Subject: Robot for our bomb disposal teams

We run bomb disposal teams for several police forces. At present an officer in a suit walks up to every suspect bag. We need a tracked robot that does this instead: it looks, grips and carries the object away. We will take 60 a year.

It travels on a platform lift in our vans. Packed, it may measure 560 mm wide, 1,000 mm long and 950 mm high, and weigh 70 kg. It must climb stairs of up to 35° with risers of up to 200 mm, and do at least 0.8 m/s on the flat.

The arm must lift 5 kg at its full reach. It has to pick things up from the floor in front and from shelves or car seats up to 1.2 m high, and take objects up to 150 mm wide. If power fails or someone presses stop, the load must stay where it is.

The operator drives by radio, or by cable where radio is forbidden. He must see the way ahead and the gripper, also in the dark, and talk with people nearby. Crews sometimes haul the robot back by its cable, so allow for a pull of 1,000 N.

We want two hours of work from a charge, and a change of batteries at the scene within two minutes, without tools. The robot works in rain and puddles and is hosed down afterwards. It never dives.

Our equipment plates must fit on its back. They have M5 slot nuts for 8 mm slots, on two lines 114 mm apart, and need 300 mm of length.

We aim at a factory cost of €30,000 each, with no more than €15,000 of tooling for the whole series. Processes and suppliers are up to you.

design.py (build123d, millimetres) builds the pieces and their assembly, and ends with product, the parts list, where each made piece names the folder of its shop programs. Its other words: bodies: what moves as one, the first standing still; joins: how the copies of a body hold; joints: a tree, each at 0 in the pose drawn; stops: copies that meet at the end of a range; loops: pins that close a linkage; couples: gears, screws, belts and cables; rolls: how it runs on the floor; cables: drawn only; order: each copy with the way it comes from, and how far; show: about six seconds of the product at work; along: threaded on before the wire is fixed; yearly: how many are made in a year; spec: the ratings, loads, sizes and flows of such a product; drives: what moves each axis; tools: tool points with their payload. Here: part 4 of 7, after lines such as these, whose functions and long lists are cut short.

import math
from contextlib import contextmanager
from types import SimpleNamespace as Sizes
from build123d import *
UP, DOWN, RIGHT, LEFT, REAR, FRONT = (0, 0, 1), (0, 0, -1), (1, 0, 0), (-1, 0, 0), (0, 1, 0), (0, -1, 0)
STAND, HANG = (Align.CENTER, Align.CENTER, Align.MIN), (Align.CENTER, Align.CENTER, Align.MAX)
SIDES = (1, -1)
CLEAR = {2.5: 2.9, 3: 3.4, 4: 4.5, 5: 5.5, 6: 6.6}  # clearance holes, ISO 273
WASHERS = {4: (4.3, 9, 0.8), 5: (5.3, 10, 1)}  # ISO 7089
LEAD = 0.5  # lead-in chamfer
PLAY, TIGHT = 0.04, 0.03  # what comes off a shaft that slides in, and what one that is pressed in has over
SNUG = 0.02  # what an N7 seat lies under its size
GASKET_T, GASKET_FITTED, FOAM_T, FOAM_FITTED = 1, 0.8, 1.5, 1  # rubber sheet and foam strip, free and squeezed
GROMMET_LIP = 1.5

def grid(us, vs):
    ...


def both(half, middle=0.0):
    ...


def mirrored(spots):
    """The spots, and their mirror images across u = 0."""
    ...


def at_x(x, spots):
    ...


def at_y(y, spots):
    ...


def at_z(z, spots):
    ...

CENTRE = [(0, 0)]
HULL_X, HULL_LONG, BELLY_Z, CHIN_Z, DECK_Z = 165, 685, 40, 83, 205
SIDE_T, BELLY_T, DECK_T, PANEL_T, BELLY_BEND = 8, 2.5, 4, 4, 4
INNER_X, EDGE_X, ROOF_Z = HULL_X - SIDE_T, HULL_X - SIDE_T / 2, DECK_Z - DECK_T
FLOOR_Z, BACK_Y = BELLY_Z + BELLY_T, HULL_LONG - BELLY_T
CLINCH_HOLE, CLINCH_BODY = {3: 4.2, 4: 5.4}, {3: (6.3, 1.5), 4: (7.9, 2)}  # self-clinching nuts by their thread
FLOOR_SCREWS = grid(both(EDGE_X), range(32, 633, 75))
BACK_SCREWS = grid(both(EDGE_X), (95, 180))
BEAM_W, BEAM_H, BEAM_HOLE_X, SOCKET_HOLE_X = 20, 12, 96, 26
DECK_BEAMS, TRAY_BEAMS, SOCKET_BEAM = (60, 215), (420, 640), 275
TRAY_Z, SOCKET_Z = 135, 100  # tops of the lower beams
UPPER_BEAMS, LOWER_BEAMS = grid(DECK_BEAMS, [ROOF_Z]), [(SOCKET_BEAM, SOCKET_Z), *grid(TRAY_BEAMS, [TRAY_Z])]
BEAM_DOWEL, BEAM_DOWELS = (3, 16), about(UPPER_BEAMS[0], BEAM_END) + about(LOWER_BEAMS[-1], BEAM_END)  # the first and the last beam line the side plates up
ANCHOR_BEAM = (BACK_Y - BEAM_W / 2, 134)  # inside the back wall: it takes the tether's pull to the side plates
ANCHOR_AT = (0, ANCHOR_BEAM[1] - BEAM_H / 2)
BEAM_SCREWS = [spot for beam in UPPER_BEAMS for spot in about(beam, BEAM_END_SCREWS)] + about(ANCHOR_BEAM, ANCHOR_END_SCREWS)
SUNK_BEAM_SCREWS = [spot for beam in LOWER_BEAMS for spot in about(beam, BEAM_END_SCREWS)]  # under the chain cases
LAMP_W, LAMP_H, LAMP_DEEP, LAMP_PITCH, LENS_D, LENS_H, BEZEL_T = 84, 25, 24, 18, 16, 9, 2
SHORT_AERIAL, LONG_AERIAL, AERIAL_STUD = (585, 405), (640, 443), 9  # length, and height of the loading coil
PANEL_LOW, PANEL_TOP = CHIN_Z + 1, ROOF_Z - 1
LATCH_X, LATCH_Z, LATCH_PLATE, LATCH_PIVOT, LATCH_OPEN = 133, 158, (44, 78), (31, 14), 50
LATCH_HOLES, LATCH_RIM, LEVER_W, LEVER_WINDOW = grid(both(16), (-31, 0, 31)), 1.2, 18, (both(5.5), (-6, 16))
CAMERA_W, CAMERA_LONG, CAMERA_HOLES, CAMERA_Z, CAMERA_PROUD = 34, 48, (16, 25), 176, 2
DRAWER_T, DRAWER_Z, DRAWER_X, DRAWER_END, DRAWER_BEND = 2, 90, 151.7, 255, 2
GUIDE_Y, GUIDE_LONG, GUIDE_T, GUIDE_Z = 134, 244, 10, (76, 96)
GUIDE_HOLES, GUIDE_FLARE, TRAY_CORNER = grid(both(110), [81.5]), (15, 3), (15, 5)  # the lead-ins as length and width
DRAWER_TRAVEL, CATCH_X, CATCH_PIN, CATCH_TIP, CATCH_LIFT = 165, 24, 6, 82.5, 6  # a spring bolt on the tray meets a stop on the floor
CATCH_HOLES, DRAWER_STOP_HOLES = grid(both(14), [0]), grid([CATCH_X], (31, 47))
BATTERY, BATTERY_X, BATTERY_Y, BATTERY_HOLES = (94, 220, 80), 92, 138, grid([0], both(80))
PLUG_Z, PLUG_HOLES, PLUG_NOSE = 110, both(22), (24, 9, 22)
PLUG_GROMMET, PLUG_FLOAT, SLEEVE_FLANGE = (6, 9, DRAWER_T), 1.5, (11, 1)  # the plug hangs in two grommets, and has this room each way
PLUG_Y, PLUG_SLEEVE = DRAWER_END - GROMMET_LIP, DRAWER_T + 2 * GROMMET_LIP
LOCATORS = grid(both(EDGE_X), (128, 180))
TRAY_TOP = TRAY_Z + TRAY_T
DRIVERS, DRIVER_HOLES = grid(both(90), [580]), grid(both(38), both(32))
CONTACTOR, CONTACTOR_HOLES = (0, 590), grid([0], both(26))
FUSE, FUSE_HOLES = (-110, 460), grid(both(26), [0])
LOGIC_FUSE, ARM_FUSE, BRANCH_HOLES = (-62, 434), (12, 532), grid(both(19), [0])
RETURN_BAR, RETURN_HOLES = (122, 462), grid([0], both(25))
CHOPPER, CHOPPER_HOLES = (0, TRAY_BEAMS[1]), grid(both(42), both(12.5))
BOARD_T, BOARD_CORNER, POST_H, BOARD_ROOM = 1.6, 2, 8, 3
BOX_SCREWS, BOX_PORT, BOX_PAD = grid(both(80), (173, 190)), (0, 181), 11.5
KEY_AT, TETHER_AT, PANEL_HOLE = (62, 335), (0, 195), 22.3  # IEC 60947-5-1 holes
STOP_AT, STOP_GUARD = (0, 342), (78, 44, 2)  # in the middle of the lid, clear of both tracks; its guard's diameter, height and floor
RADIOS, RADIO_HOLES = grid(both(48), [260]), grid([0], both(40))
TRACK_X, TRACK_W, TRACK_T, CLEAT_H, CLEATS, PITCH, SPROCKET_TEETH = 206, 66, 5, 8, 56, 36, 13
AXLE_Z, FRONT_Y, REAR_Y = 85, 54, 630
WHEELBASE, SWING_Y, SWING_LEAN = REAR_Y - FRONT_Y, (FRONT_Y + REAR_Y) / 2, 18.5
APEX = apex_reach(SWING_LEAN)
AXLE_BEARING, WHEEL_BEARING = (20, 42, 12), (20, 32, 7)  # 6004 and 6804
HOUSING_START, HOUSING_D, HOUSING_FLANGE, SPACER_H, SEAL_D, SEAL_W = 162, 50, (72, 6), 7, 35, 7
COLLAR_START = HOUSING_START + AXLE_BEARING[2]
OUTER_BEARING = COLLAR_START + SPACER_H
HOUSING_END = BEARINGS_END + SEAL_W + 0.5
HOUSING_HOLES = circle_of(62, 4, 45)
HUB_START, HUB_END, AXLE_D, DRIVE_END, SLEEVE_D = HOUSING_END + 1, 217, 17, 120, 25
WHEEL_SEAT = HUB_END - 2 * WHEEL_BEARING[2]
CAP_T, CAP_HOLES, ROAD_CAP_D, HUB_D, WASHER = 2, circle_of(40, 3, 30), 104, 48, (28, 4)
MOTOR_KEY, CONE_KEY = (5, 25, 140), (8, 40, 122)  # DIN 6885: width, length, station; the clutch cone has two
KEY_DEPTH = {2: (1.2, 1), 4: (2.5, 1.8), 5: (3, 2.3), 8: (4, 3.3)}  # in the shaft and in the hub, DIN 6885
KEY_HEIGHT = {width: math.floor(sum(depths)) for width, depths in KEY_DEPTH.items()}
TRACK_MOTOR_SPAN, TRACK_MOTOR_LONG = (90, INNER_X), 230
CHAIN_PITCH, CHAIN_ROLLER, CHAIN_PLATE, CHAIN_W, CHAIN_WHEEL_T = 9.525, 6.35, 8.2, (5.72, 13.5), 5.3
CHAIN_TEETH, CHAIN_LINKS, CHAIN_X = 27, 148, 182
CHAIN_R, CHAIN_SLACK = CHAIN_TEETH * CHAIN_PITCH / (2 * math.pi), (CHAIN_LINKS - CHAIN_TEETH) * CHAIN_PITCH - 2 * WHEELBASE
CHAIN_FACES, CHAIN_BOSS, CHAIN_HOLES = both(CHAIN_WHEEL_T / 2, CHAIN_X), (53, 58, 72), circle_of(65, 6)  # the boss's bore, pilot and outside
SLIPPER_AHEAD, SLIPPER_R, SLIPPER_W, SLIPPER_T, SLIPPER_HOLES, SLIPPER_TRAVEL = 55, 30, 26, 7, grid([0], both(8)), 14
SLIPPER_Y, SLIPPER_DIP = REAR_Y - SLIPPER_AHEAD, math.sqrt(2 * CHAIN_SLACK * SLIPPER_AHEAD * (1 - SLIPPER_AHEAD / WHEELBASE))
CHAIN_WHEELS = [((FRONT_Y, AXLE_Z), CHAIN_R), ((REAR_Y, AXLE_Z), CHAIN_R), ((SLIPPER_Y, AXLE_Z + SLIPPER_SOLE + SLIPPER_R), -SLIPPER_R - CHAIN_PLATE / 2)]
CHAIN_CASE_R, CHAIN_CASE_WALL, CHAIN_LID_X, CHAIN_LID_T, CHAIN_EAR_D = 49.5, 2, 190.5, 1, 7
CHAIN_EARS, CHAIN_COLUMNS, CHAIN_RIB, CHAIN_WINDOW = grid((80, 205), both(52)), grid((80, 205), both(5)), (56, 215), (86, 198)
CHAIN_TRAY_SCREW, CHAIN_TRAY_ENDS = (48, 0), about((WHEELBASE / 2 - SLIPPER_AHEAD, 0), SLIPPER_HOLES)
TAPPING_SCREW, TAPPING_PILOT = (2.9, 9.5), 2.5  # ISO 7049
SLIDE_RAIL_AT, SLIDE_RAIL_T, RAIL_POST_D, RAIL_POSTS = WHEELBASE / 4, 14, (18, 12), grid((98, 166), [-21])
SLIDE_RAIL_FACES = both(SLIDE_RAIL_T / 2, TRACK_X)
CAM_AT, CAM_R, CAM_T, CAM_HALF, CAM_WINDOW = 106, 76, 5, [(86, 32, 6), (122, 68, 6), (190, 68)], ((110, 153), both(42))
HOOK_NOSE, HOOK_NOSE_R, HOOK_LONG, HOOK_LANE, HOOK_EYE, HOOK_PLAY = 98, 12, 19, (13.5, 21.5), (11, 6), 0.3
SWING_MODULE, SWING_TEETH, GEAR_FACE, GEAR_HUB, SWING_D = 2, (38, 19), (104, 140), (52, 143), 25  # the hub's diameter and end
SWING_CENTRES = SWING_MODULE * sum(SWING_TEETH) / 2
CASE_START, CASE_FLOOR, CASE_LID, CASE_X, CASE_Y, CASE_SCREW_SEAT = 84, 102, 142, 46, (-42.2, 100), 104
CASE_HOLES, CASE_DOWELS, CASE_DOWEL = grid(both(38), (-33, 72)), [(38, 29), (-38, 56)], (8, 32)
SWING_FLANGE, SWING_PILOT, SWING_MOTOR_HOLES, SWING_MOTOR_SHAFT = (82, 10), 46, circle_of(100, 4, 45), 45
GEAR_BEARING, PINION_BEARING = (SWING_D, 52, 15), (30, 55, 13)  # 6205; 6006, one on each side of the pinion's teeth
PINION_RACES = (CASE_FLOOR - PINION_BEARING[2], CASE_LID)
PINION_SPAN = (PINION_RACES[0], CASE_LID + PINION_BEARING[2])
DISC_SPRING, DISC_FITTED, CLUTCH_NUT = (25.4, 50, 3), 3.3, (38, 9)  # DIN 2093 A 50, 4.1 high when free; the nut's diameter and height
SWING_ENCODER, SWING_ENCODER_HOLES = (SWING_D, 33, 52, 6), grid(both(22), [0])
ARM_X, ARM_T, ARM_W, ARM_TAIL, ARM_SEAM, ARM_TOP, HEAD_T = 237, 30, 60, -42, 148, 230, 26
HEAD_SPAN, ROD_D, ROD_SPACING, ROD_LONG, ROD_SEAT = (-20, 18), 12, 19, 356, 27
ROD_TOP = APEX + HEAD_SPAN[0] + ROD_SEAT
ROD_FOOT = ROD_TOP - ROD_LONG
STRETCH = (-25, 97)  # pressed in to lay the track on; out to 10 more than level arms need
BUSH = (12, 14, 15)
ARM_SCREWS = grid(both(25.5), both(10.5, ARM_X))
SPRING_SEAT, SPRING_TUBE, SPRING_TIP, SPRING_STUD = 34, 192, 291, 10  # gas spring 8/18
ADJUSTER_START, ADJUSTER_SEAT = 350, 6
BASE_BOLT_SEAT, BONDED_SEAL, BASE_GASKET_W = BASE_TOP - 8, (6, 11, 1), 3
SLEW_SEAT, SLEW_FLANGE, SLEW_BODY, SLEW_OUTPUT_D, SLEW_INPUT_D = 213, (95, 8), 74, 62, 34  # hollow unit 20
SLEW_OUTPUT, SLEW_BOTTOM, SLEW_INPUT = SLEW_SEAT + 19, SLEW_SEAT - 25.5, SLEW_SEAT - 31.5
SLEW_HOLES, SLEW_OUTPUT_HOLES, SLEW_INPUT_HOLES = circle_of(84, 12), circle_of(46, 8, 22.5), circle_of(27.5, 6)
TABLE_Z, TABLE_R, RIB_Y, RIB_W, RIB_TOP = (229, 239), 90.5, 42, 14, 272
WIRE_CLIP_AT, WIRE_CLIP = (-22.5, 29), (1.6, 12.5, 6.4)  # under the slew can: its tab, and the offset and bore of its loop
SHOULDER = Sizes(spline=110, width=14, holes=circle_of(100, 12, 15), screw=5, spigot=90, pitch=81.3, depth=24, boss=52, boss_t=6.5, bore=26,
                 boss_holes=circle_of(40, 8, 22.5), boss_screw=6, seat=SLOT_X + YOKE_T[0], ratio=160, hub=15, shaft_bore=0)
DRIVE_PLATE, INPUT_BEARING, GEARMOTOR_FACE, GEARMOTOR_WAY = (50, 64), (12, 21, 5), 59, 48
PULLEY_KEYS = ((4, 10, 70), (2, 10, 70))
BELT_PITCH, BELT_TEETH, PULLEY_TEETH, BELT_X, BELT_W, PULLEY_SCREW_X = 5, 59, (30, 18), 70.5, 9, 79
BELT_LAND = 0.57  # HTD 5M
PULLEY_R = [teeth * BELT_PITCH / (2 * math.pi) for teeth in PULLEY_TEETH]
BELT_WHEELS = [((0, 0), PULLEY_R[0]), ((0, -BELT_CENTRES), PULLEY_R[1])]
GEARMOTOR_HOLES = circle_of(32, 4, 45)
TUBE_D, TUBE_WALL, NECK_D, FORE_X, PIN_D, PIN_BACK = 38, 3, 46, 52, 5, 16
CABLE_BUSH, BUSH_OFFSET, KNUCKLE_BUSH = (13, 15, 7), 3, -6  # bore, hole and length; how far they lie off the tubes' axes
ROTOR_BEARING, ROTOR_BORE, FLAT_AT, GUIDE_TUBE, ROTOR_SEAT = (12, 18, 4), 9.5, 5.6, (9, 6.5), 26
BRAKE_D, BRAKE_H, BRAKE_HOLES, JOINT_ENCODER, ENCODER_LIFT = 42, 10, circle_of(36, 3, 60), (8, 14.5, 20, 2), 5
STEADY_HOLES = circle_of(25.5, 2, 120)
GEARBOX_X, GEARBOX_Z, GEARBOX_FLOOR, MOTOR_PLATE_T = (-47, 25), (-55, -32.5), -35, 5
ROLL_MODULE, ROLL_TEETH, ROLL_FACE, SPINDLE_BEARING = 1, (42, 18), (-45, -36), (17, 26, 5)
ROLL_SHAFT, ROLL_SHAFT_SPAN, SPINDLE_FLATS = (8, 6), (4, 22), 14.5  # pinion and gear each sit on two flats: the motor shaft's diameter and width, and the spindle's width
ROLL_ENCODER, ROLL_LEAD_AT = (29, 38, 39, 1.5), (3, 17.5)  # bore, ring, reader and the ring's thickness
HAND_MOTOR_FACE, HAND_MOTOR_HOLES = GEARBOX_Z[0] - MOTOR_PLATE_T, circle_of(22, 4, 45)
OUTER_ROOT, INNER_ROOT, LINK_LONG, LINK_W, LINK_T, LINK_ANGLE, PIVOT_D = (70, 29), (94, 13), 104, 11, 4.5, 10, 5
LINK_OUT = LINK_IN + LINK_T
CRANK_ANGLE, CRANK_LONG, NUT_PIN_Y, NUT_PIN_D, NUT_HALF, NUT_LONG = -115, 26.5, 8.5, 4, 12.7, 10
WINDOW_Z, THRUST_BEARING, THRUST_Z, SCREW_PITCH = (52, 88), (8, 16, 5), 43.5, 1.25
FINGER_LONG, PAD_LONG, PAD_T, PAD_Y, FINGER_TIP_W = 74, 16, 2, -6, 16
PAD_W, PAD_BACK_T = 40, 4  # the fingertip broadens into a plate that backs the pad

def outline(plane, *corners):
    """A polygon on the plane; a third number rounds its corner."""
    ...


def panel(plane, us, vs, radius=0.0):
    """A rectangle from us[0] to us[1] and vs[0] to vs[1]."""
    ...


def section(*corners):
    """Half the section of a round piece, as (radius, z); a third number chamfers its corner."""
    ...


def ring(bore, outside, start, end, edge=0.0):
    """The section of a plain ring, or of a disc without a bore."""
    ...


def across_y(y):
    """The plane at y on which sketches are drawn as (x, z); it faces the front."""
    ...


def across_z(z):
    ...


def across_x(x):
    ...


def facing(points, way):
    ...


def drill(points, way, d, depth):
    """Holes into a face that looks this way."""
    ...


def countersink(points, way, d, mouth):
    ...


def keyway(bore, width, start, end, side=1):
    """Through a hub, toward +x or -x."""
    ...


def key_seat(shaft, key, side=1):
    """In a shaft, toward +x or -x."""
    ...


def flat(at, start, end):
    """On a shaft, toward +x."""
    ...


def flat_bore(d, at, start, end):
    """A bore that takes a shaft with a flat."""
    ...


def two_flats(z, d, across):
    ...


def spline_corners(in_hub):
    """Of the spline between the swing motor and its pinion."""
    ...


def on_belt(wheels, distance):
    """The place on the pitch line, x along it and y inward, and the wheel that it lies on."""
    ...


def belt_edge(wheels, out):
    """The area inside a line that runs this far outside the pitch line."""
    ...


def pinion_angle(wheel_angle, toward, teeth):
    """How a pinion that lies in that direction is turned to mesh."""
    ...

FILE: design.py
def make_finger_pad():
    with BuildPart() as pad:
        extrude(panel(across_y(PAD_Y), (FINGER_LONG - PAD_LONG, FINGER_LONG), both(PAD_W / 2), 1), PAD_T)
    return pad.part


def make_pivot_pin():
    r, groove = PIVOT_D / 2 - PLAY / 2, -LINK_OUT - 0.1
    with BuildPart() as pin:
        revolve(section((0, groove - 2), (r, groove - 2, 0.3), (r, groove - 0.75), (2, groove - 0.75), (2, groove), (r, groove), (r, LINK_OUT), (4, LINK_OUT), (4, LINK_OUT + 1.5, 0.4), (0, LINK_OUT + 1.5)))
    return pin.part


# ---------------------------------------------------------------- standard parts


def turned(*sections):
    with BuildPart() as part:
        for shape in sections:
            revolve(shape)
    return part.part


def hexagon(z, across):
    with BuildSketch(across_z(z)) as shape:
        RegularPolygon(across / 2, 6, major_radius=False)
    return shape.sketch


def make_cap_screw(d, length):
    head, key = {2.5: (4.5, 2), 3: (5.5, 2.5), 4: (7, 3), 5: (8.5, 4), 6: (10, 5)}[d]
    with BuildPart() as screw:
        revolve(section((0, -length), (d / 2, -length, d / 10), (d / 2, 0), (head / 2, 0), (head / 2, d, d / 10), (0, d)))
        extrude(hexagon(d, key), -0.55 * d, mode=Mode.SUBTRACT)
    return screw.part


def make_button_screw(d, length):
    head, high, key = {2.5: (4.7, 1.4, 1.5), 3: (5.7, 1.65, 2), 4: (7.6, 2.2, 2.5), 5: (9.5, 2.75, 3), 6: (10.5, 3.3, 4)}[d]
    with BuildPart() as screw:
        revolve(section((0, -length), (d / 2, -length, d / 10), (d / 2, 0), (head / 2, 0), (head / 2, 0.2 * high), (0.41 * head, 0.65 * high), (0.27 * head, high), (0, high)))
        extrude(hexagon(high, key), -0.6 * high, mode=Mode.SUBTRACT)
    return screw.part


def make_sunk_screw(d, length):
    with BuildPart() as screw:
        revolve(section((0, -length), (d / 2, -length, d / 10), (d / 2, -0.62 * d), (1.12 * d, 0), (0, 0)))
        extrude(hexagon(0, {3: 2, 4: 2.5, 6: 4}[d]), -0.37 * d, mode=Mode.SUBTRACT)
    return screw.part


def make_set_screw(d, length):
    with BuildPart() as screw:
        revolve(section((0, -length), (d / 2, -length, 0.12 * d), (d / 2, 0), (0, 0)))
        extrude(hexagon(0, d / 2), -d / 2, mode=Mode.SUBTRACT)
    return screw.part


def make_tapping_screw():
    d, length = TAPPING_SCREW
    with BuildPart() as screw:
        revolve(section((0, -length), (d / 2, -length, 0.8), (d / 2, 0), (2.8, 0), (2.8, 2.4, 0.9), (0, 2.4)))
        for spans in ((both(1.4), both(0.35)), (both(0.35), both(1.4))):
            extrude(panel(across_z(2.4), *spans), -1.5, mode=Mode.SUBTRACT)
    return screw.part


def make_nut(d, across, high):
    with BuildPart() as nut:
        extrude(hexagon(0, across), high)
        revolve(ring(d, across * 1.16, 0, high), mode=Mode.INTERSECT)
    return nut.part


def make_clutch_nut():
    outside, high = CLUTCH_NUT
    with BuildPart() as nut:
        revolve(section((SWING_D / 2, 0), (outside / 2, 0, 1.5), (outside / 2, high, LEAD), (SWING_D / 2, high)))
        with PolarLocations(outside / 2, 4):
            Box(4, 5, high, align=STAND, mode=Mode.SUBTRACT)
    return nut.part


def make_disc_spring():
    """As it is fitted."""
    bore, outside, thickness = DISC_SPRING
    return turned(section((outside / 2, 0), (outside / 2, thickness), (bore / 2, DISC_FITTED), (bore / 2, DISC_FITTED - thickness)))


def make_insert(d, length):
    return turned(ring(d, d + 1, -length, 0))


def make_clinch_nut(d):
    outside, height = CLINCH_BODY[d]
    return turned(ring(d, CLINCH_HOLE[d], -0.9, 0), ring(d, outside, 0, height))


def make_washer(d):
    bore, outside, thickness = WASHERS[d]
    return turned(ring(bore, outside, 0, thickness))


def make_bonded_seal():
    bore, outside, thickness = BONDED_SEAL
    return turned(ring(bore, outside, 0, thickness))


def make_dowel(d, length):
    return turned(ring(0, d, 0, length, d / 10))


def make_standoff():
    with BuildPart() as post:
        extrude(hexagon(0, 5.5), POST_H)
        revolve(ring(0, 3, -6, 0))
        drill(at_z(POST_H, CENTRE), UP, 3, 6)
    return post.part


def make_spring_pin():
    return turned(ring(2.8, PIN_D + PLAY, 0, 45, 0.4))


def make_grooved_pin():
    return turned(ring(0, NUT_PIN_D, 0, 35, 0.4), ring(0, NUT_PIN_D + PLAY, 11.5, 23.5))


def make_grommet(bore, hole, sheet):
    """It grips a sheet that stands on z = 0."""
    lip, low, top = hole / 2 + GROMMET_LIP, -GROMMET_LIP, sheet + GROMMET_LIP
    return turned(section((bore / 2, low), (lip, low, 1), (lip, 0), (hole / 2, 0), (hole / 2, sheet), (lip, sheet), (lip, top, 1), (bore / 2, top)))


def make_cable_bush():
    bore, hole, length = CABLE_BUSH
    return turned(section((bore / 2, -length), (hole / 2 + 0.15, -length, 0.5), (hole / 2 + 0.15, 0), (hole / 2 + 1.5, 0), (hole / 2 + 1.5, 1), (bore / 2, 1, 0.5)))


def make_key(width, length):
    """DIN 6885 A: it stands on z = 0, with its length along x."""
    with BuildPart() as key:
        with BuildSketch():
            SlotOverall(length, width)
        extrude(amount=KEY_HEIGHT[width])
    return key.part


def make_clip(groove, outside, thickness, gap):
    with BuildPart() as clip:
        revolve(ring(groove, outside, 0, thickness))
        extrude(panel(Plane.XY, both(gap / 2), (-outside, 0)), thickness, mode=Mode.SUBTRACT)
    return clip.part


def make_inner_ring(bore, outside, width):
    return turned(ring(bore, bore + 0.32 * (outside - bore), 0, width))


def make_outer_ring(bore, outside, width):
    race, rim = (bore + 0.32 * (outside - bore)) / 2 + 0.3, outside / 2 - 0.16 * (outside - bore)
    return turned(section((race, 0.3), (rim, 0.3), (rim, 0), (outside / 2, 0), (outside / 2, width), (rim, width), (rim, width - 0.3), (race, width - 0.3)))


def make_roller_ring(bearing, outer):
    bore, outside, width = bearing
    middle = (bore + outside) / 2
    return turned(ring(middle + 0.3, outside, 0, width) if outer else ring(bore, middle - 0.3, 0, width))


def make_thrust_washer(on_shaft):
    bore, outside, width = THRUST_BEARING
    return turned(ring(bore + PLAY, outside - 0.3, 0, width / 2) if on_shaft else ring(bore + 0.3, outside, width / 2, width))


def make_shaft_seal(shaft):
    lip, rim = shaft / 2, SEAL_D / 2
    return turned(section((rim, 0), (rim, SEAL_W), (lip + 1, SEAL_W), (lip, 2), (lip + 0.8, 1), (lip + 2, 1), (lip + 2, SEAL_W - 2), (rim - 1.5, SEAL_W - 2), (rim - 1.5, 0)))


def make_v_ring(shaft, fitted):
    """It is stretched onto its shaft. Its back stands on z = 0, and its lip presses on a face this far above."""
    r, free = shaft / 2, 0.975 * shaft / 2
    return turned(section((free, 0), (r + 6, 0), (r + 6, fitted - 5.5), (r + 1.5, fitted - 4.5), (r + 6.5, fitted - 0.7), (r + 6, fitted + 0.2), (r, fitted - 3.2), (free, fitted - 3.2)))


def make_o_ring(bore, cord):
    with BuildPart() as seal:
        Torus(bore / 2 + cord / 2, cord / 2)
    return seal.part


def make_bush():
    return turned(ring(BUSH[0], BUSH[1], 0, BUSH[2], 0.3))


def make_eye_bolt():
    with BuildPart() as bolt:
        revolve(section((0, -11), (3, -11, 0.6), (3, 0), (7, 0), (7, 2), (1.5, 4), (0, 4)))
        with Locations(Location((0, 0, 11.5), (90, 0, 0))):
            Torus(8.5, 2)
    return bolt.part


def make_tether_eye():
    """DIN 580, M8."""
    with BuildPart() as bolt:
        revolve(section((0, -13), (4, -13, 0.8), (4, 0), (10, 0), (10, 3), (6, 6), (0, 6)))
        with Locations(Location((0, 0, 18), (90, 0, 0))):
            Torus(14, 4)
    return bolt.part


def make_wire_clip():
    """Its tab stands on z = 0, and its loop runs along y."""
    tab, offset, bore = WIRE_CLIP
    with BuildPart() as clip:
        extrude(panel(Plane.XY, (-4, offset), both(4)), tab)
        with Locations(*facing([(offset, 0, bore / 2 + 1)], REAR)):
            Cylinder(bore / 2 + 1, 8)
        drill([(offset, 4, bore / 2 + 1)], REAR, bore, 8)
        drill(at_z(tab, CENTRE), UP, CLEAR[3], tab)
    return clip.part


def make_drawer_gasket():
    """Foam strip on the panel's upper and lower edges, and behind its ends."""
    low, top = PANEL_LOW - FOAM_T, PANEL_TOP + FOAM_T
    with BuildPart() as gasket:
        for span in ((low, PANEL_LOW), (PANEL_TOP, top)):
            extrude(panel(across_y(PANEL_T), both(HULL_X), span), PANEL_T)
        for side in SIDES:
            extrude(panel(across_y(PANEL_T), both(SIDE_T / 2, side * EDGE_X), (low, top)), -FOAM_T)
        drill(at_y(PANEL_T, LOCATORS), FRONT, 5.2, FOAM_T)
    return gasket.part


# ---------------------------------------------------------------- bought drive units


def make_gas_spring_tube():
    end = SPRING_SEAT + SPRING_TUBE
    return turned(section((0, SPRING_SEAT - SPRING_STUD), (3, SPRING_SEAT - SPRING_STUD), (3, SPRING_SEAT), (9, SPRING_SEAT, 1), (9, end, 1), (4.05, end), (4.05, end - 15), (7.5, end - 15),
                          (7.5, SPRING_SEAT + 5), (0, SPRING_SEAT + 5)))


def make_gas_spring_rod():
    piston = SPRING_SEAT + SPRING_TUBE - 15 - STRETCH[1]
    return turned(ring(0, 14.9, piston - 8, piston), ring(0, 8, piston, SPRING_TIP), ring(0, 6, SPRING_TIP, SPRING_TIP + SPRING_STUD))


def make_track_gearmotor():
    """Its bevel head stands about the axle; the planetary stage, motor and brake lie along -x."""
    start, end = TRACK_MOTOR_SPAN
    with BuildPart() as case:
        revolve(ring(0, 70, start, end, 1))
        extrude(panel(across_x(0), both(35), TRACK_MOTOR_SPAN, 5), -45)
        revolve(ring(0, SEAL_D - PLAY, end, end + 3))
        for d, length in ((62, 95), (56, TRACK_MOTOR_LONG)):
            with Locations(*facing([(-length, 0, (start + end) / 2)], LEFT)):
                Cylinder(d / 2, length - 45, align=HANG)
        with Locations(*facing([(40 - TRACK_MOTOR_LONG, 0, (start + end) / 2)], LEFT)):
            Cylinder(32, 92, align=HANG)
        drill(at_z(end + 3, CENTRE), UP, 26, end + 3 - DRIVE_END + 5)
        drill(at_z(end, HOUSING_HOLES), UP, 5, 13)
    return case.part


def make_track_gearmotor_output():
    with BuildPart() as output:
        revolve(ring(AXLE_D, 25.8, DRIVE_END - 4.9, INNER_X + 3))
        keyway(AXLE_D, MOTOR_KEY[0], DRIVE_END, INNER_X + 3)
    return output.part


def make_gearmotor(bodies, boss, journal, holes=(), screw=0):
    """Planetary gear, motor, brake and encoder, as (diameter, end), behind a face at z = 0."""
    with BuildPart() as case:
        for (d, end), (_, start) in zip(bodies, [(0, 0), *bodies]):
            revolve(ring(0, d, -end, -start, LEAD))
        revolve(ring(0, boss[0] - PLAY, 0, boss[1]))
        drill(at_z(boss[1], CENTRE), UP, journal + 0.2, boss[1] + 10.1)
        if holes:
            drill(at_z(0, holes), UP, screw, 2.2 * screw)
    return case.part


def make_swing_gearmotor():
    side, thickness = SWING_FLANGE
    with BuildPart() as case:
        add(make_gearmotor([(80, 100), (76, 150), (60, 180)], (SWING_PILOT, 3), 25))
        with BuildSketch():
            RectangleRounded(side, side, 5)
            Circle(side / 4, mode=Mode.SUBTRACT)
        extrude(amount=-thickness)
        drill(at_z(0, SWING_MOTOR_HOLES), UP, CLEAR[6], thickness)
    return case.part


def make_swing_gearmotor_shaft():
    shoulder = PINION_SPAN[0] - 0.5 - CASE_START
    with BuildPart() as shaft:
        revolve(ring(0, 25, -10, shoulder))
        extrude(outline(across_z(shoulder), *spline_corners(False)), SWING_MOTOR_SHAFT - shoulder)
    return shaft.part


def make_shoulder_gearmotor():
    return make_gearmotor([(42, 45), (41, 105), (38, 135)], (25, 2), 8, GEARMOTOR_HOLES, 4)


def make_hand_gearmotor(length, shaft):
    return make_gearmotor([(28, 34), (27.5, 65), (26, length)], (16, 2), shaft, HAND_MOTOR_HOLES, 3)


def make_gearmotor_shaft(d, length, key=None):
    with BuildPart() as shaft:
        revolve(section((0, -10), (d / 2, -10), (d / 2, length, 0.3), (0, length)))
        flat(d / 2 - 0.5, 4, length)
        if key:
            key_seat(d, (*key[:2], key[2] - GEARMOTOR_FACE), -1)
    return shaft.part


def make_roll_gearmotor_shaft():
    (d, across), (start, end) = ROLL_SHAFT, ROLL_SHAFT_SPAN
    with BuildPart() as shaft:
        revolve(ring(0, d - PLAY, -10, start))
        extrude(two_flats(start, d - PLAY, across - PLAY / 2), end - start)
    return shaft.part


def make_roll_encoder_ring():
    return turned(ring(*ROLL_ENCODER[:2], ROLL_FACE[0] - ROLL_ENCODER[3], ROLL_FACE[0]))


def make_roll_encoder_reader():
    return turned(ring(ROLL_ENCODER[0], ROLL_ENCODER[2], GEARBOX_Z[0], ROLL_FACE[0] - ROLL_ENCODER[3] - 0.5))


def make_encoder_ring(bore, outside, _, width):
    return turned(ring(bore + PLAY, outside, 0, width))


def make_encoder_reader(size, holes=()):
    _, bore, outside, width = size
    with BuildPart() as reader:
        revolve(ring(bore + 0.6, outside, 0, width))
        if holes:
            drill(at_z(width, holes), UP, CLEAR[3], width)
    return reader.part


def make_stator(outside, stack, gap, _):
    """The stack stands on z = 0, with an end winding on each side."""
    return turned(ring(gap, outside, 0, stack), ring(gap + 2.6, outside - 3.2, -4, stack + 4, 1))


def make_rotor(_, stack, gap, bore):
    return turned(ring(bore, gap - 1.2, -2, stack + 2))


def make_brake():
    with BuildPart() as body:
        revolve(section((15.2, 0), (BRAKE_D / 2, 0), (BRAKE_D / 2, BRAKE_H, LEAD), (JOINT_ENCODER[2] / 2 + 0.02, BRAKE_H), (JOINT_ENCODER[2] / 2 + 0.02, ENCODER_LIFT), (8.5, ENCODER_LIFT),
                        (8.5, 3.9), (15.2, 3.9)))
        drill(at_z(BRAKE_H, BRAKE_HOLES), UP, CLEAR[2.5], BRAKE_H)
        drill(at_z(BRAKE_H, STEADY_HOLES), UP, 2.5, 4.5)
    return body.part

def make_brake_disc():
    with BuildPart() as disc:
        revolve(ring(0, 30, 0.5, 3.8))
        revolve(ring(0, 16, 0.5, 4.5))
        flat_bore(ROTOR_BEARING[0], FLAT_AT, 0, BRAKE_H)
    return disc.part


def make_slew_reducer():
    flange, bore = SLEW_SEAT + SLEW_FLANGE[1], 13.3
    with BuildPart() as case:
        revolve(section((bore, SLEW_BOTTOM), (SLEW_BODY / 2 - PLAY / 2, SLEW_BOTTOM, 0.8), (SLEW_BODY / 2 - PLAY / 2, SLEW_SEAT), (SLEW_FLANGE[0] / 2, SLEW_SEAT), (SLEW_FLANGE[0] / 2, flange),
                        (SLEW_BODY / 2, flange), (SLEW_BODY / 2, TABLE_Z[0] - 1, 0.8), (SLEW_OUTPUT_D / 2 + 0.1, TABLE_Z[0] - 1), (SLEW_OUTPUT_D / 2 + 0.1, SLEW_SEAT + 2), (bore, SLEW_SEAT + 2)))
        drill(at_z(flange, SLEW_HOLES), UP, 3.5, SLEW_FLANGE[1])
    return case.part


def make_slew_reducer_output():
    with BuildPart() as output:
        revolve(ring(26.2, SLEW_OUTPUT_D - PLAY, SLEW_SEAT + 2.1, SLEW_OUTPUT, LEAD))
        drill(at_z(SLEW_OUTPUT, SLEW_OUTPUT_HOLES), UP, 4, 7)
    return output.part


def make_slew_reducer_input():
    with BuildPart() as shaft:
        revolve(ring(21, 26, SLEW_INPUT, SLEW_OUTPUT - 1))
        revolve(ring(21, SLEW_INPUT_D - PLAY, SLEW_INPUT, SLEW_BOTTOM - 0.1))
        drill(at_z(SLEW_INPUT, SLEW_INPUT_HOLES), DOWN, 3, 5)
    return shaft.part


def make_circular_spline(j):
    with BuildPart() as spline:
        revolve(ring(j.pitch + 0.4, j.spline - PLAY, j.seat, j.seat + j.width))
        revolve(ring(j.pitch + 0.4, j.spigot - PLAY, j.seat - 2, j.seat + (j.width + 1.8 if j is SHOULDER else 0)))
        drill(at_z(j.seat, j.holes), DOWN, CLEAR[j.screw], j.width)
    return spline.part


def make_flexspline(j):
    cup, top, rim = j.seat - j.depth, j.seat + j.width, j.pitch / 2
    with BuildPart() as spline:
        revolve(section((j.bore / 2, cup), (rim, cup, 1), (rim, top), (rim - 0.8, top), (rim - 0.8, cup + 0.8, 0.5), (j.boss / 2, cup + 0.8), (j.boss / 2, cup + j.boss_t), (j.bore / 2, cup + j.boss_t)))
        drill(at_z(cup, j.boss_holes), DOWN, CLEAR[j.boss_screw], j.boss_t)
    return spline.part


def make_wave_generator(j):
    top = j.seat + j.width
    with BuildPart() as generator:
        revolve(ring(0, j.pitch - 1.8, j.seat, top - 0.3, 0.3))
        flat_bore(ROTOR_BEARING[0] - SNUG, FLAT_AT, j.seat, top)
    return generator.part


def make_pulley(wheel, bore, hub):
    """HTD 5M, with two flanges, a set screw toward +x and a keyway opposite."""
    low, high = both(BELT_W / 2 + 0.5, BELT_X)
    r = PULLEY_R[wheel]
    with BuildPart() as pulley:
        with BuildSketch(across_z(low)):
            Circle(r - BELT_LAND)
            with PolarLocations(r - 1.15, PULLEY_TEETH[wheel]):
                Circle(1.55, mode=Mode.SUBTRACT)
        extrude(amount=high - low)
        for start in (low - 1, high):
            revolve(ring(0, 2 * r + 4, start, start + 1))
        revolve(ring(0, hub, high, PULLEY_SCREW_X + 3))
        drill(at_z(PULLEY_SCREW_X + 3, CENTRE), UP, bore, 20)
        drill([(hub / 2, 0, PULLEY_SCREW_X)], RIGHT, 3, hub / 2)
        keyway(bore, PULLEY_KEYS[wheel][0], low - 1, PULLEY_SCREW_X + 3, -1)
    return pulley.part


def make_belt():
    with BuildPart() as belt:
        with BuildSketch():
            add(belt_edge(BELT_WHEELS, 1.17))
            add(belt_edge(BELT_WHEELS, -BELT_LAND), mode=Mode.SUBTRACT)
            with Locations(*[on_belt(BELT_WHEELS, BELT_PITCH * k)[0] * Pos(0, 1.1) for k in range(BELT_TEETH)]):
                Circle(1.4)
        extrude(amount=BELT_W / 2, both=True)
    return belt.part


def make_chain_wheel():
    """A roller's seat lies toward +x."""
    with BuildPart() as wheel:
        with BuildSketch(across_z(CHAIN_FACES[0])):
            Circle(CHAIN_R + 2.8)
            with PolarLocations(CHAIN_R, CHAIN_TEETH):
                Circle(CHAIN_ROLLER / 2 + 0.15, mode=Mode.SUBTRACT)
                Polygon((-1.2, -3), (3.6, -4.9), (3.6, 4.9), (-1.2, 3), align=None, mode=Mode.SUBTRACT)
            Circle(CHAIN_BOSS[1] / 2, mode=Mode.SUBTRACT)
        extrude(amount=CHAIN_WHEEL_T)
        drill(at_z(CHAIN_FACES[1], CHAIN_HOLES), UP, CLEAR[4], CHAIN_WHEEL_T)
    return wheel.part


def make_chain():
    with BuildPart() as chain:
        with BuildSketch() as band:
            add(belt_edge(CHAIN_WHEELS, CHAIN_PLATE / 2))
            add(belt_edge(CHAIN_WHEELS, -CHAIN_PLATE / 2), mode=Mode.SUBTRACT)
        extrude(band.sketch, CHAIN_W[1] / 2, both=True)
        extrude(band.sketch, CHAIN_W[0] / 2, both=True, mode=Mode.SUBTRACT)
        with Locations(*[on_belt(CHAIN_WHEELS, CHAIN_PITCH * k - CHAIN_SLACK / 4)[0] for k in range(CHAIN_LINKS)]):
            Cylinder(CHAIN_ROLLER / 2, CHAIN_W[0])
    return chain.part


# ---------------------------------------------------------------- bought fittings and electrics: z = 0 is the face that they sit on


def make_latch_base():
    pivot, height = LATCH_PIVOT
    with BuildPart() as base:
        extrude(panel(Plane.XY, *[both(size / 2) for size in LATCH_PLATE], 7), 2 + LATCH_RIM)
        extrude(panel(across_z(2), *[both(size / 2 - LATCH_RIM) for size in LATCH_PLATE], 7 - LATCH_RIM), LATCH_RIM, mode=Mode.SUBTRACT)
        for side in SIDES:
            extrude(outline(across_x(side * (LEVER_W / 2 + 1.2)), (-30, 2), (pivot + 6, 2), (pivot + 6, height + 5, 5), (pivot - 9, height + 5, 4), (-14, 11, 6), (-30, 6)), 1, both=True)
        for y, z, d in ((pivot, height, 5), (-8, 6.5, 4)):  # the pivot, and the rest for the lever's foot
            with Locations(*facing([(0, y, z)], RIGHT)):
                Cylinder(d / 2, LEVER_W + 6.4)
        drill(at_z(2, LATCH_HOLES), UP, CLEAR[4], 2)
    return base.part


def make_latch_lever():
    # The lever works a claw through a toggle that goes past centre and is set by a screw
    pivot, height = LATCH_PIVOT
    with BuildPart() as lever:
        extrude(outline(Plane.YZ, (pivot + 16.5, height - 1.5), (pivot + 16.5, height + 1.5), (pivot + 8, height + 1.5), (pivot + 3, height + 8, 6), (-12, height + 5, 20), (-45, height + 6),
                        (-45, height + 2), (-20, height - 1, 10), (-12, 8.5), (pivot + 4, 8.5, 3), (pivot + 6, height - 1.5)), LEVER_W / 2, both=True)
        extrude(outline(Plane.XY, (-LEVER_W / 2, 60), (-LEVER_W / 2, -14), (-7, -45, 6), (7, -45, 6), (LEVER_W / 2, -14), (LEVER_W / 2, 60)), 30, mode=Mode.INTERSECT)
        extrude(panel(across_z(height + 3), *LEVER_WINDOW, 2), 6, mode=Mode.SUBTRACT)
        drill(at_x(LEVER_W / 2, [LATCH_PIVOT]), RIGHT, 5.1, LEVER_W)
    return lever.part


def make_camera_optics():
    """The lens and four lights."""
    with BuildPart() as optics:
        extrude(panel(across_z(-7), both(12), both(12)), 1.5)
        revolve(ring(0, 10, -7, -1.5, 1))
        with Locations(*at_z(-6, grid(both(9.5), both(9.5)))):
            Cylinder(2.4, 5.5, align=STAND)
    return optics.part


def make_camera():
    """It looks along +z from its face at z = 0; two M3 holes in its underside."""
    with BuildPart() as camera:
        extrude(panel(Plane.XY, both(CAMERA_W / 2), both(CAMERA_W / 2), 2), -CAMERA_LONG)
        countersink(at_z(0, CENTRE), UP, 10, 14)
        add(make_camera_optics(), mode=Mode.SUBTRACT)
        drill(at_z(0, grid(both(9.5), both(9.5))), UP, 4.8, 1)
        drill(at_y(-CAMERA_W / 2, grid([0], [-z for z in CAMERA_HOLES])), FRONT, 3, 6)
    return camera.part


def make_lamp_lens():
    return turned(section((3.2, 0), (LENS_D / 2 - 0.05, 0), (LENS_D / 2 - 0.05, LENS_H), (5.5, LENS_H), (2.5, LENS_H - 2), (0, LENS_H - 2), (0, 2), (3.2, 2)))


def make_loudspeaker():
    with BuildPart() as speaker:
        extrude(panel(Plane.XY, both(35), both(10), 4), 4)
        extrude(panel(across_z(4), both(18), both(7), 3), 6)
        extrude(panel(Plane.XY, both(32), both(7.5), 6), 1.5, mode=Mode.SUBTRACT)
    return speaker.part


def make_microphone():
    return turned(ring(0, 9.7, 0, 5))


def make_battery():
    with BuildPart() as pack:
        extrude(panel(Plane.XY, both(BATTERY[0] / 2), both(BATTERY[1] / 2), 6), BATTERY[2])
        fillet(pack.edges().group_by(Axis.Z)[-1], 3)
        drill(at_z(0, BATTERY_HOLES), DOWN, 5, 10)
    return pack.part


def make_drawer_plug():
    wide, high, long = PLUG_NOSE
    with BuildPart() as plug:
        extrude(panel(Plane.XY, both(PLUG_HOLES[1] + 6), both(7), 3), -6)
        extrude(panel(Plane.XY, both(wide / 2), both(high / 2), 2), long)
        chamfer(plug.edges().group_by(Axis.Z)[-1], 1)
        drill(at_z(0, grid(PLUG_HOLES, [0])), UP, 4, 6)
    return plug.part


def make_drawer_socket():
    with BuildPart() as socket:
        extrude(panel(Plane.XY, both(SOCKET_HOLE_X + 6), both(BEAM_W / 2), 3), 4)
        extrude(panel(Plane.XY, both(18), both(BEAM_W / 2), 2), PLUG_Z - SOCKET_Z + 9)
        mouth = lambda gap: panel(across_y(-BEAM_W / 2), both(PLUG_NOSE[0] / 2 + gap), both(PLUG_NOSE[1] / 2 + gap, PLUG_Z - SOCKET_Z), 2 + gap)
        extrude(mouth(0.1), PLUG_Y + PLUG_NOSE[2] + PLUG_FLOAT - SOCKET_BEAM + BEAM_W / 2, dir=REAR, mode=Mode.SUBTRACT)
        extrude(mouth(PLUG_FLOAT), -PLUG_FLOAT, taper=45, mode=Mode.SUBTRACT)
        drill(at_z(4, grid(both(SOCKET_HOLE_X), [0])), UP, CLEAR[4], 4)
    return socket.part


def make_catch_body():
    with BuildPart() as body:
        extrude(panel(Plane.XY, both(19), both(8), 7), 6)
        revolve(ring(0, 12, 0, 22))
        drill(at_z(22, CENTRE), UP, CATCH_PIN + 0.1, 22)
        drill(at_z(6, CATCH_HOLES), UP, 4, 6)
    return body.part


def make_catch_bolt():
    r, tip = CATCH_PIN / 2, CATCH_TIP - DRAWER_Z
    return turned(section((0, tip), (r, tip, 1.2), (r, 22), (6, 22), (6, 27), (9, 30), (9, 35, 1.5), (0, 35)))


def make_module(foot, body, holes, screw):
    """A cased unit on a plate with holes; both as (length, width, height)."""
    with BuildPart() as unit:
        extrude(panel(Plane.XY, both(foot[0] / 2), both(foot[1] / 2), 3), foot[2])
        extrude(panel(Plane.XY, both(body[0] / 2), both(body[1] / 2), 2), body[2])
        drill(at_z(foot[2], holes), UP, CLEAR[screw], foot[2])
    return unit.part


def make_motor_driver():
    with BuildPart() as driver:
        add(make_module((84, 72, 3), (68, 66, 16), DRIVER_HOLES, 3))
        for k in range(-3, 4):
            extrude(panel(across_z(16), both(1, 9 * k), both(24)), 10)
    return driver.part


def make_contactor():
    with BuildPart() as contactor:
        add(make_module((40, 64, 4), (40, 40, 44), CONTACTOR_HOLES, 4))
        with Locations(*at_z(44, grid(both(11), [0]))):
            Cylinder(3, 9, align=STAND)
    return contactor.part


def make_fuse_holder():
    return make_module((62, 20, 4), (42, 20, 22), FUSE_HOLES, 4)


def make_branch_fuse():
    return make_module((48, 16, 4), (28, 16, 18), BRANCH_HOLES, 4)


def make_return_bar():
    return make_module((20, 60, 4), (20, 40, 14), RETURN_HOLES, 4)


def make_braking_chopper():
    return make_module((94, 34, 4), (74, 34, 20), CHOPPER_HOLES, 4)


def make_radio():
    with BuildPart() as radio:
        extrude(panel(Plane.XY, both(35), both(48), 4), 26)
        drill(at_z(0, RADIO_HOLES), DOWN, 4, 8)
    return radio.part


def make_stop_button():
    return turned(section((0, -13), (11, -13), (11, 0), (14.75, 0), (14.75, 11, 1), (10, 11), (10, 20), (20, 20), (20, 33), (13, 39), (0, 39)))


def make_stop_guard():
    """Two horns stand proud of the button, so that backing into a wall does not press it; a palm passes between them."""
    outside, high, floor = STOP_GUARD
    with BuildPart() as guard:
        revolve(section((PANEL_HOLE / 2, 0), (outside / 2, 0, 3), (outside / 2, high), (outside / 2 - 3, high), (outside / 2 - 3, floor, 2), (PANEL_HOLE / 2, floor)))
        extrude(panel(Plane.XZ, both(30), (14, 2 * high), 8), outside, both=True, mode=Mode.SUBTRACT)
    return guard.part


def make_key_switch():
    with BuildPart() as switch:
        revolve(section((0, -13), (11, -13), (11, 0), (15, 0), (15, 9, 1), (9.5, 9), (9.5, 14, 0.5), (0, 14)))
        extrude(panel(across_z(14), both(1), both(4.5)), -8, mode=Mode.SUBTRACT)
    return switch.part


def make_contact_block():
    with BuildPart() as block:
        revolve(ring(22, 29, 0, 12))
        extrude(panel(across_z(12), both(15), both(19), 2), 33)
    return block.part


def make_tether_socket():
    with BuildPart() as socket:
        revolve(section((0, -16), (11, -16), (11, 0), (14, 0), (14, 3, 0.5), (10, 3), (10, 12, 0.5), (7.5, 12), (7.5, 2), (0, 2)))
    return socket.part


def make_aerial(tip, coil):
    low, high = both(19, coil)
    return turned(section((0, -AERIAL_STUD), (4, -AERIAL_STUD, 0.6), (4, 0), (7, 0), (7, 14), (3, 34), (1.2, 34), (1.2, low), (3.5, low, 1.5), (3.5, high, 1.5), (1.2, high), (1.2, tip - 9), (2, tip - 9), (2, tip, 0.8), (0, tip)))


# ---------------------------------------------------------------- where each copy stands, in the order of assembly

PLACES, BODIES, JOINS, ORDER = {}, {}, [], []
OPEN_STEPS = [ORDER]
FLIP = Rot(180, 0, 0)


def join(kind, copies, other):
    JOINS.extend([copy, other, kind] for copy in ([copies] if isinstance(copies, str) else copies))


class Frame:
    """A place on a body. Ways are the directions that pieces come from, in the frame's own axes."""

    def __init__(self, body, place=Location()):
        self.body, self.place = body, Location(place) if isinstance(place, Plane) else place

    def on(self, body):
        return Frame(body, self.place)

    def at(self, move):
        return Frame(self.body, self.place * (Location(move) if isinstance(move, Plane) else move))

    def up(self, z):
        return self.at(Pos(0, 0, z))

    def turn(self, angle):
        return self.at(Rot(0, 0, angle))

    def point(self, *point):
        return [round(value, 4) for value in (self.place * Pos(*point)).position]

    def way(self, way):
        return [round(value, 6) for value in (self.place * Pos(*way)).position - self.place.position]

    def copy(self, piece, **joins):
        PLACES.setdefault(piece, []).append(self.place)
        name = f"{piece}-{len(PLACES[piece])}"
        BODIES.setdefault(self.body, []).append(name)
        for kind, other in joins.items():
            join(kind, name, other)
        return name

    def put(self, copies, way=None, travel=100, **words):
        OPEN_STEPS[-1].append({"put": copies, **({"from": self.way(way), "travel": travel} if way else {}), **words})
        return copies

    def fit(self, piece, way=None, travel=100, **joins):
        return self.put([self.copy(piece, **joins)], way, travel)[0]

    def fit_all(self, piece, points, way, travel=40, **joins):
        """Copies that stand on a face which looks this way."""
        return self.put([self.at(place).copy(piece, **joins) for place in facing(points, way)], way, travel)

    def screws(self, kind, points, way, clear=5):
        """All go in with medium thread locker; those of the reducers are of class 12.9."""
        return self.fit_all(kind, points, way, float(kind.split("x")[-1]) + clear)

    def washed_screws(self, d, length, z, spots):
        """Cap screws on washers, for slots."""
        self.fit_all(f"Washer M{d}", at_z(z, spots), UP, 10)
        return self.screws(f"Cap screw M{d}x{length}", at_z(z + WASHERS[d][2], spots), UP)

    def unit(self, piece, parts, way, travel=100):
        """The two parts of one bought unit: this frame takes the piece, and parts names the other with its frame."""
        return self.put([self.copy(piece), *[frame.copy(name) for name, frame in parts.items()]], way, travel)

    def bearing(self, name, z, shaft_body, way, travel=100):
        return self.up(z).unit(f"{name} outer ring", {f"{name} inner ring": self.up(z).on(shaft_body)}, way, travel)

    def key(self, key, shaft):
        width, length, station = key
        return self.at(Plane((shaft / 2 - KEY_DEPTH[width][0], 0, station), x_dir=UP, z_dir=RIGHT)).fit(f"Key {width}x{length}", UP, 10)

    def end_washer(self, z):
        self.up(z).fit("End washer", UP, 10)
        self.screws("Sunk screw M6x16", at_z(z + WASHER[1], CENTRE), UP)

    @contextmanager
    def group(self, name, way, travel=100, **words):
        """What is put inside is built on the bench, and then comes from this way."""
        OPEN_STEPS.append([])
        yield
        steps = OPEN_STEPS.pop()
        OPEN_STEPS[-1].append({"group": name, "steps": steps})
        self.put([f"@{name}"], way, travel, **words)


def placed(piece, name):
    return [place * piece for place in PLACES[name]]


HULL = Frame("hull")
HAND_OF = {1: "right", -1: "left"}


def axle_frame(side, y, body="hull"):
    """z is the station, y is up."""
    return Frame(body, Plane((0, y, AXLE_Z), x_dir=(0, side, 0), z_dir=(side, 0, 0)))


def sprocket_frame(side, end):
    """A tooth points at the floor."""
    return axle_frame(side, FRONT_Y if end == "front" else REAR_Y, f"{HAND_OF[side]} {end} sprocket").turn(-90)


def arm_frame(side):
    return axle_frame(side, SWING_Y, "swing arms").turn(-side * SWING_LEAN)


SWING_SHAFT = arm_frame(1).turn(90)
SWING_PINION = axle_frame(1, SWING_Y, "swing pinion").at(Pos(0, SWING_CENTRES)).turn(pinion_angle(90 - SWING_LEAN, 90, SWING_TEETH))
NAMED = {}  # copies that the joints and drives refer to


def fit_axle(side, end):
    axle = sprocket_frame(side, end)
    fixed = axle_frame(side, FRONT_Y if end == "front" else REAR_Y)
    with fixed.group(f"{HAND_OF[side]} {end} axle", UP):
        shaft = axle.fit("Front axle" if end == "front" else "Drive axle")
        rings = [fixed.bearing("Bearing 6004", z, axle.body, way) for z, way in ((HOUSING_START, DOWN), (OUTER_BEARING, UP))]
        housing = fixed.fit("Bearing housing", UP)
        fixed.up(HOUSING_END - SEAL_W).fit("Axle seal", UP, press=housing)
        for outer, inner in rings:
            join("press", outer, housing)
            join("press", inner, shaft)
        if end == "rear":
            axle.key(MOTOR_KEY, AXLE_D)
    fixed.screws("Cap screw M5x14" if end == "front" else "Cap screw M5x25", at_z(HULL_X + HOUSING_FLANGE[1], HOUSING_HOLES), UP)


def fit_side(side):
    HULL.fit(f"{HAND_OF[side].title()} side plate")
    NAMED[side, "track motor"] = axle_frame(side, REAR_Y).turn(90 - 90 * side).unit("Track gearmotor", {"Track gearmotor output": sprocket_frame(side, "rear")}, DOWN)
    for end in ("rear", "front"):
        fit_axle(side, end)
    guide = HULL.at(Pos(0, GUIDE_Y) * Rot(0, 0, 90 - 90 * side))
    guide.fit("Drawer guide", LEFT)
    guide.screws("Cap screw M4x12", at_x(INNER_X - GUIDE_T + 4.5, GUIDE_HOLES), LEFT)


def fit_swing_drive():
    """Built on the bench with its shaft, and dowelled to the right side plate; the motor comes off by itself. Gives the shaft."""
    case = axle_frame(1, SWING_Y)
    motor = case.at(Pos(0, SWING_CENTRES))
    with case.group("swing drive", DOWN, 200):
        body = case.fit("Gear case")
        rings = [motor.bearing("Bearing 6006", PINION_RACES[0], SWING_PINION.body, UP)]
        pinion = SWING_PINION.fit("Swing pinion", UP)
        with case.group("swing shaft", UP, 420):
            shaft = SWING_SHAFT.fit("Swing shaft")
            case.bearing("Bearing 6205", CASE_FLOOR - GEAR_BEARING[2], SWING_SHAFT.body, UP, 180)
            for angle in (0, 180):
                SWING_SHAFT.turn(angle).key(CONE_KEY, SWING_D)
            SWING_SHAFT.fit("Clutch cone", UP, 180)
            SWING_SHAFT.fit("Swing gear", UP, 180)
            SWING_SHAFT.up(GEAR_HUB[1]).fit("Disc spring", UP, 120)
            SWING_SHAFT.up(GEAR_HUB[1] + DISC_FITTED).fit("Clutch nut", UP, 120)
        rings.append(motor.bearing("Bearing 6006", PINION_RACES[1], SWING_PINION.body, UP))
        case.fit_all("Dowel 8x32", at_z(HULL_X - CASE_DOWEL[1], CASE_DOWELS), UP, press=body)
        lid = case.fit("Gear case lid", UP, 120)
    for (seated, turning), holder in zip(rings, (body, lid)):
        join("press", seated, holder)
        join("press", turning, pinion)
    case.screws("Cap screw M6x60", at_z(CASE_SCREW_SEAT, CASE_HOLES), DOWN)
    NAMED["swing motor"] = motor.up(CASE_START).unit("Swing gearmotor", {"Swing gearmotor shaft": SWING_PINION.up(CASE_START)}, DOWN)
    motor.screws("Cap screw M6x20", at_z(CASE_START - SWING_FLANGE[1], SWING_MOTOR_HOLES), DOWN)
    return shaft


def fit_hull():
    fit_side(1)
    shaft = fit_swing_drive()
    beams = [HULL.at(Pos(0, *spot)).copy(piece) for piece, spots in (("Cross beam", UPPER_BEAMS), ("Tray beam", LOWER_BEAMS)) for spot in spots]
    HULL.put([*beams, HULL.at(Pos(0, *ANCHOR_BEAM)).copy("Anchor beam")], LEFT)
    with HULL.group("left side", LEFT, 180):
        fit_side(-1)
        encoder = axle_frame(-1, SWING_Y).up(INNER_X - SWING_ENCODER[3])
        _, magnet = encoder.unit("Swing encoder reader", {"Swing encoder ring": encoder.on("swing arms")}, DOWN)
        encoder.screws("Cap screw M3x10", at_z(0, SWING_ENCODER_HOLES), DOWN)
    join("glue", magnet, shaft)
    for side in SIDES:
        for spot, beam in zip(BEAM_DOWELS, (beams[0], beams[-1])):
            HULL.fit_all("Dowel 3x16", at_x(side * (HULL_X - BEAM_DOWEL[1]), [spot]), (side, 0, 0), press=beam)
        HULL.screws("Button screw M4x16", at_x(side * HULL_X, BEAM_SCREWS), (side, 0, 0))
        HULL.screws("Sunk screw M4x16", at_x(side * HULL_X, SUNK_BEAM_SCREWS), (side, 0, 0))
    for side in SIDES:  # the inner rings are push fits, clamped between the shaft's shoulder and its end screw
        fixed, turning = axle_frame(side, SWING_Y), arm_frame(side)
        rings = [fixed.bearing("Bearing 6004", HOUSING_START, "swing arms", UP)]
        turning.up(COLLAR_START).fit("Spacer", UP)
        rings.append(fixed.bearing("Bearing 6004", OUTER_BEARING, "swing arms", UP))
        housing = fixed.fit("Bearing housing" if side > 0 else "Floating housing", UP)
        fixed.screws("Cap screw M5x14", at_z(HULL_X + HOUSING_FLANGE[1], HOUSING_HOLES), UP)
        fixed.up(HOUSING_END - SEAL_W).fit("Axle seal", UP, press=housing)
        turning.fit("Seal sleeve", UP)
        if side > 0:
            join("press", [outer for outer, _ in rings], housing)


def fit_belly():
    with HULL.group("belly", (0, 0.28, -0.96), 200):
        belly = HULL.fit("Belly")
        HULL.fit_all("Clinch nut M4", at_y(BACK_Y, BOX_SCREWS), FRONT, press=belly)
        HULL.fit_all("Port grommet", at_y(BACK_Y, [BOX_PORT]), REAR, 20, snap=belly)
        HULL.put([HULL.at(Pos(x, 0)).copy("Belly gasket", glue=belly) for x in both(EDGE_X)], (0, -0.28, 0.96), 200)
        HULL.fit("Drawer stop", UP)
        HULL.screws("Button screw M4x12", at_z(BELLY_Z, DRAWER_STOP_HOLES), DOWN)
    HULL.screws("Button screw M4x10", at_z(BELLY_Z, FLOOR_SCREWS), DOWN)
    HULL.screws("Button screw M4x10", at_y(HULL_LONG, BACK_SCREWS), REAR)
    HULL.fit_all("Tether eye", at_y(HULL_LONG, [ANCHOR_AT]), REAR)


def fit_plain_wheel(wheel, shaft_body, cap):
    """Gives the wheel and the inner rings of its bearings."""
    hub = wheel.fit("Plain wheel")
    rings = [wheel.bearing("Bearing 6804", WHEEL_SEAT + k * WHEEL_BEARING[2], shaft_body, UP) for k in range(2)]
    join("press", [outer for outer, _ in rings], hub)
    wheel.fit(cap, UP)
    wheel.screws("Button screw M3x8", at_z(HUB_END + CAP_T, CAP_HOLES), UP)
    return hub, [inner for _, inner in rings]


def fit_chain_drive(side):
    case, slipper, floor = axle_frame(side, SWING_Y), axle_frame(side, SLIPPER_Y), HULL_X + CHAIN_CASE_WALL
    for angle in (0, 180):
        case.turn(angle).fit("Chain tray", UP)
    case.screws("Button screw M5x8", at_z(floor, mirrored([CHAIN_TRAY_SCREW]) + [(-side * x, y) for x, y in CHAIN_TRAY_ENDS]), UP)
    slipper.fit("Chain slipper", UP, 60)
    slipper.washed_screws(5, 16, floor + SLIPPER_T, SLIPPER_HOLES)
    for end, angle in (("front", 0), ("rear", 360 / len(CHAIN_HOLES))):  # one hole on turns a chain wheel by half a tooth
        axle = sprocket_frame(side, end)
        axle.fit("Axle sleeve", UP)
        with axle.group(f"{HAND_OF[side]} {end} sprocket", UP):
            NAMED[side, end] = axle.fit("Sprocket")
            axle.fit_all("Chain seal", at_z(HUB_START, CENTRE), DOWN, press=NAMED[side, end])
            NAMED[side, end, "chain"] = axle.turn(angle).fit("Chain wheel", DOWN)
            axle.screws("Button screw M4x16", at_z(CHAIN_FACES[0], CHAIN_HOLES), DOWN)
        axle.end_washer(HUB_END)
    NAMED[side, "chain"] = HULL.put([HULL.at(across_x(side * CHAIN_X)).copy("Chain")], in_place="wound")[0]
    case.fit("Lower chain lid", FRONT, 60)
    case.fit("Upper chain lid", REAR, 130)
    case.screws("Tapping screw 2.9x9.5", at_z(CHAIN_LID_X + CHAIN_LID_T, mirrored(CHAIN_EARS + CHAIN_COLUMNS)), UP)


def fit_slide_rails(middle):
    for way in SIDES:
        posts = [(way * x, y) for x, y in RAIL_POSTS]
        middle.put([middle.at(Pos(*post)).copy("Rail post") for post in posts], UP)
        middle.put([middle.up(TRACK_X).at(Rot(0, 90 - 90 * way, 0)).up(-TRACK_X).copy("Slide rail")], UP)
        middle.turn(90 - 90 * way).fit("Stop cam", UP)
        middle.screws("Sunk screw M6x60", at_z(SLIDE_RAIL_FACES[1] + CAM_T, posts), UP)

def fit_running_gear(side):
    hand = HAND_OF[side]
    fit_chain_drive(side)
    fit_slide_rails(axle_frame(side, SWING_Y))
    arm = arm_frame(side)
    with arm.group(f"{hand} road wheel", UP):
        NAMED[side, "road"], _ = fit_plain_wheel(arm.on(f"{hand} road wheel"), arm.body, "Road wheel cap")
    arm.up(HUB_END).fit("Spacer", UP)
    along = arm.at(Plane((0, 0, ARM_X), x_dir=RIGHT, z_dir=REAR))
    slider, head = along.on(f"{hand} slider"), arm.on(f"{hand} slider").at(Pos(0, APEX))
    rods = grid(both(ROD_SPACING), [0])
    with arm.group(f"{hand} swing arm", UP):
        NAMED[side, "arm"] = arm.fit("Swing arm")
        NAMED[side, "gas spring"] = along.unit("Gas spring tube", {"Gas spring rod": slider}, UP, 250)
        NAMED[side, "rod"] = slider.at(Pos(*rods[0], ROD_TOP)).fit("Guide rod", UP, 200)
        with along.group(f"{hand} hooked rod", UP, 200):
            slider.at(Pos(*rods[1], ROD_TOP)).fit("Guide rod")
            arm.on(slider.body).fit("Stop hook", FRONT)
            slider.screws("Button screw M5x16", at_z(ROD_FOOT - HOOK_EYE[1], rods[1:]), DOWN)
        with along.group(f"{hand} arm guide", UP, ROD_LONG):
            guide = arm.fit("Arm guide")
            along.fit_all("Bush", at_z(ARM_TOP - BUSH[2], rods), UP, press=guide)
            along.fit_all("Bush", at_z(ARM_SEAM + BUSH[2], rods), DOWN, press=guide)
        arm.screws("Cap screw M4x90", at_y(ARM_TOP, ARM_SCREWS), REAR)
        with along.group(f"{hand} arm head", UP):
            block = head.fit("Arm head")
            slider.fit("Tension adjuster", DOWN, press=block)
            slider.fit("Push rod", DOWN)
            slider.up(ADJUSTER_START - 5).fit("Thin nut M10", DOWN)
            with head.group(f"{hand} apex wheel", DOWN):
                NAMED[side, "apex"], rings = fit_plain_wheel(head.on(f"{hand} apex wheel"), head.body, "Apex wheel cap")
                join("press", rings, head.fit("Apex axle", DOWN))
                head.up(HUB_END).fit("Spacer", UP)
            head.end_washer(ARM_X + HEAD_T / 2)
        head.screws("Button screw M5x20", at_y(HEAD_SPAN[1], grid(both(ROD_SPACING), [ARM_X])), REAR)
    arm.end_washer(ARM_X + HEAD_T / 2)
    # The endless track is laid over the wheels from the side, with the apex wheel drawn in by studding and nuts at the arm's tail
    NAMED[side, "track"] = HULL.put([HULL.at(across_x(side * TRACK_X)).copy("Track")], in_place="wound")[0]


SOCKETS_UP = Pos(0, 0, BOARD_T) * FLIP  # a joint board lies with its parts downward


def fit_board(frame, piece, holes, lie=Location()):
    """On standoffs, over the frame's z = 0."""
    frame.fit_all("Standoff M3x8", at_z(0, holes), UP, 15)
    frame.put([frame.up(POST_H).at(lie).copy(piece)], UP, 30)
    frame.screws("Button screw M3x6", at_z(POST_H + BOARD_T, holes), UP)


TRAY = HULL.up(TRAY_TOP)
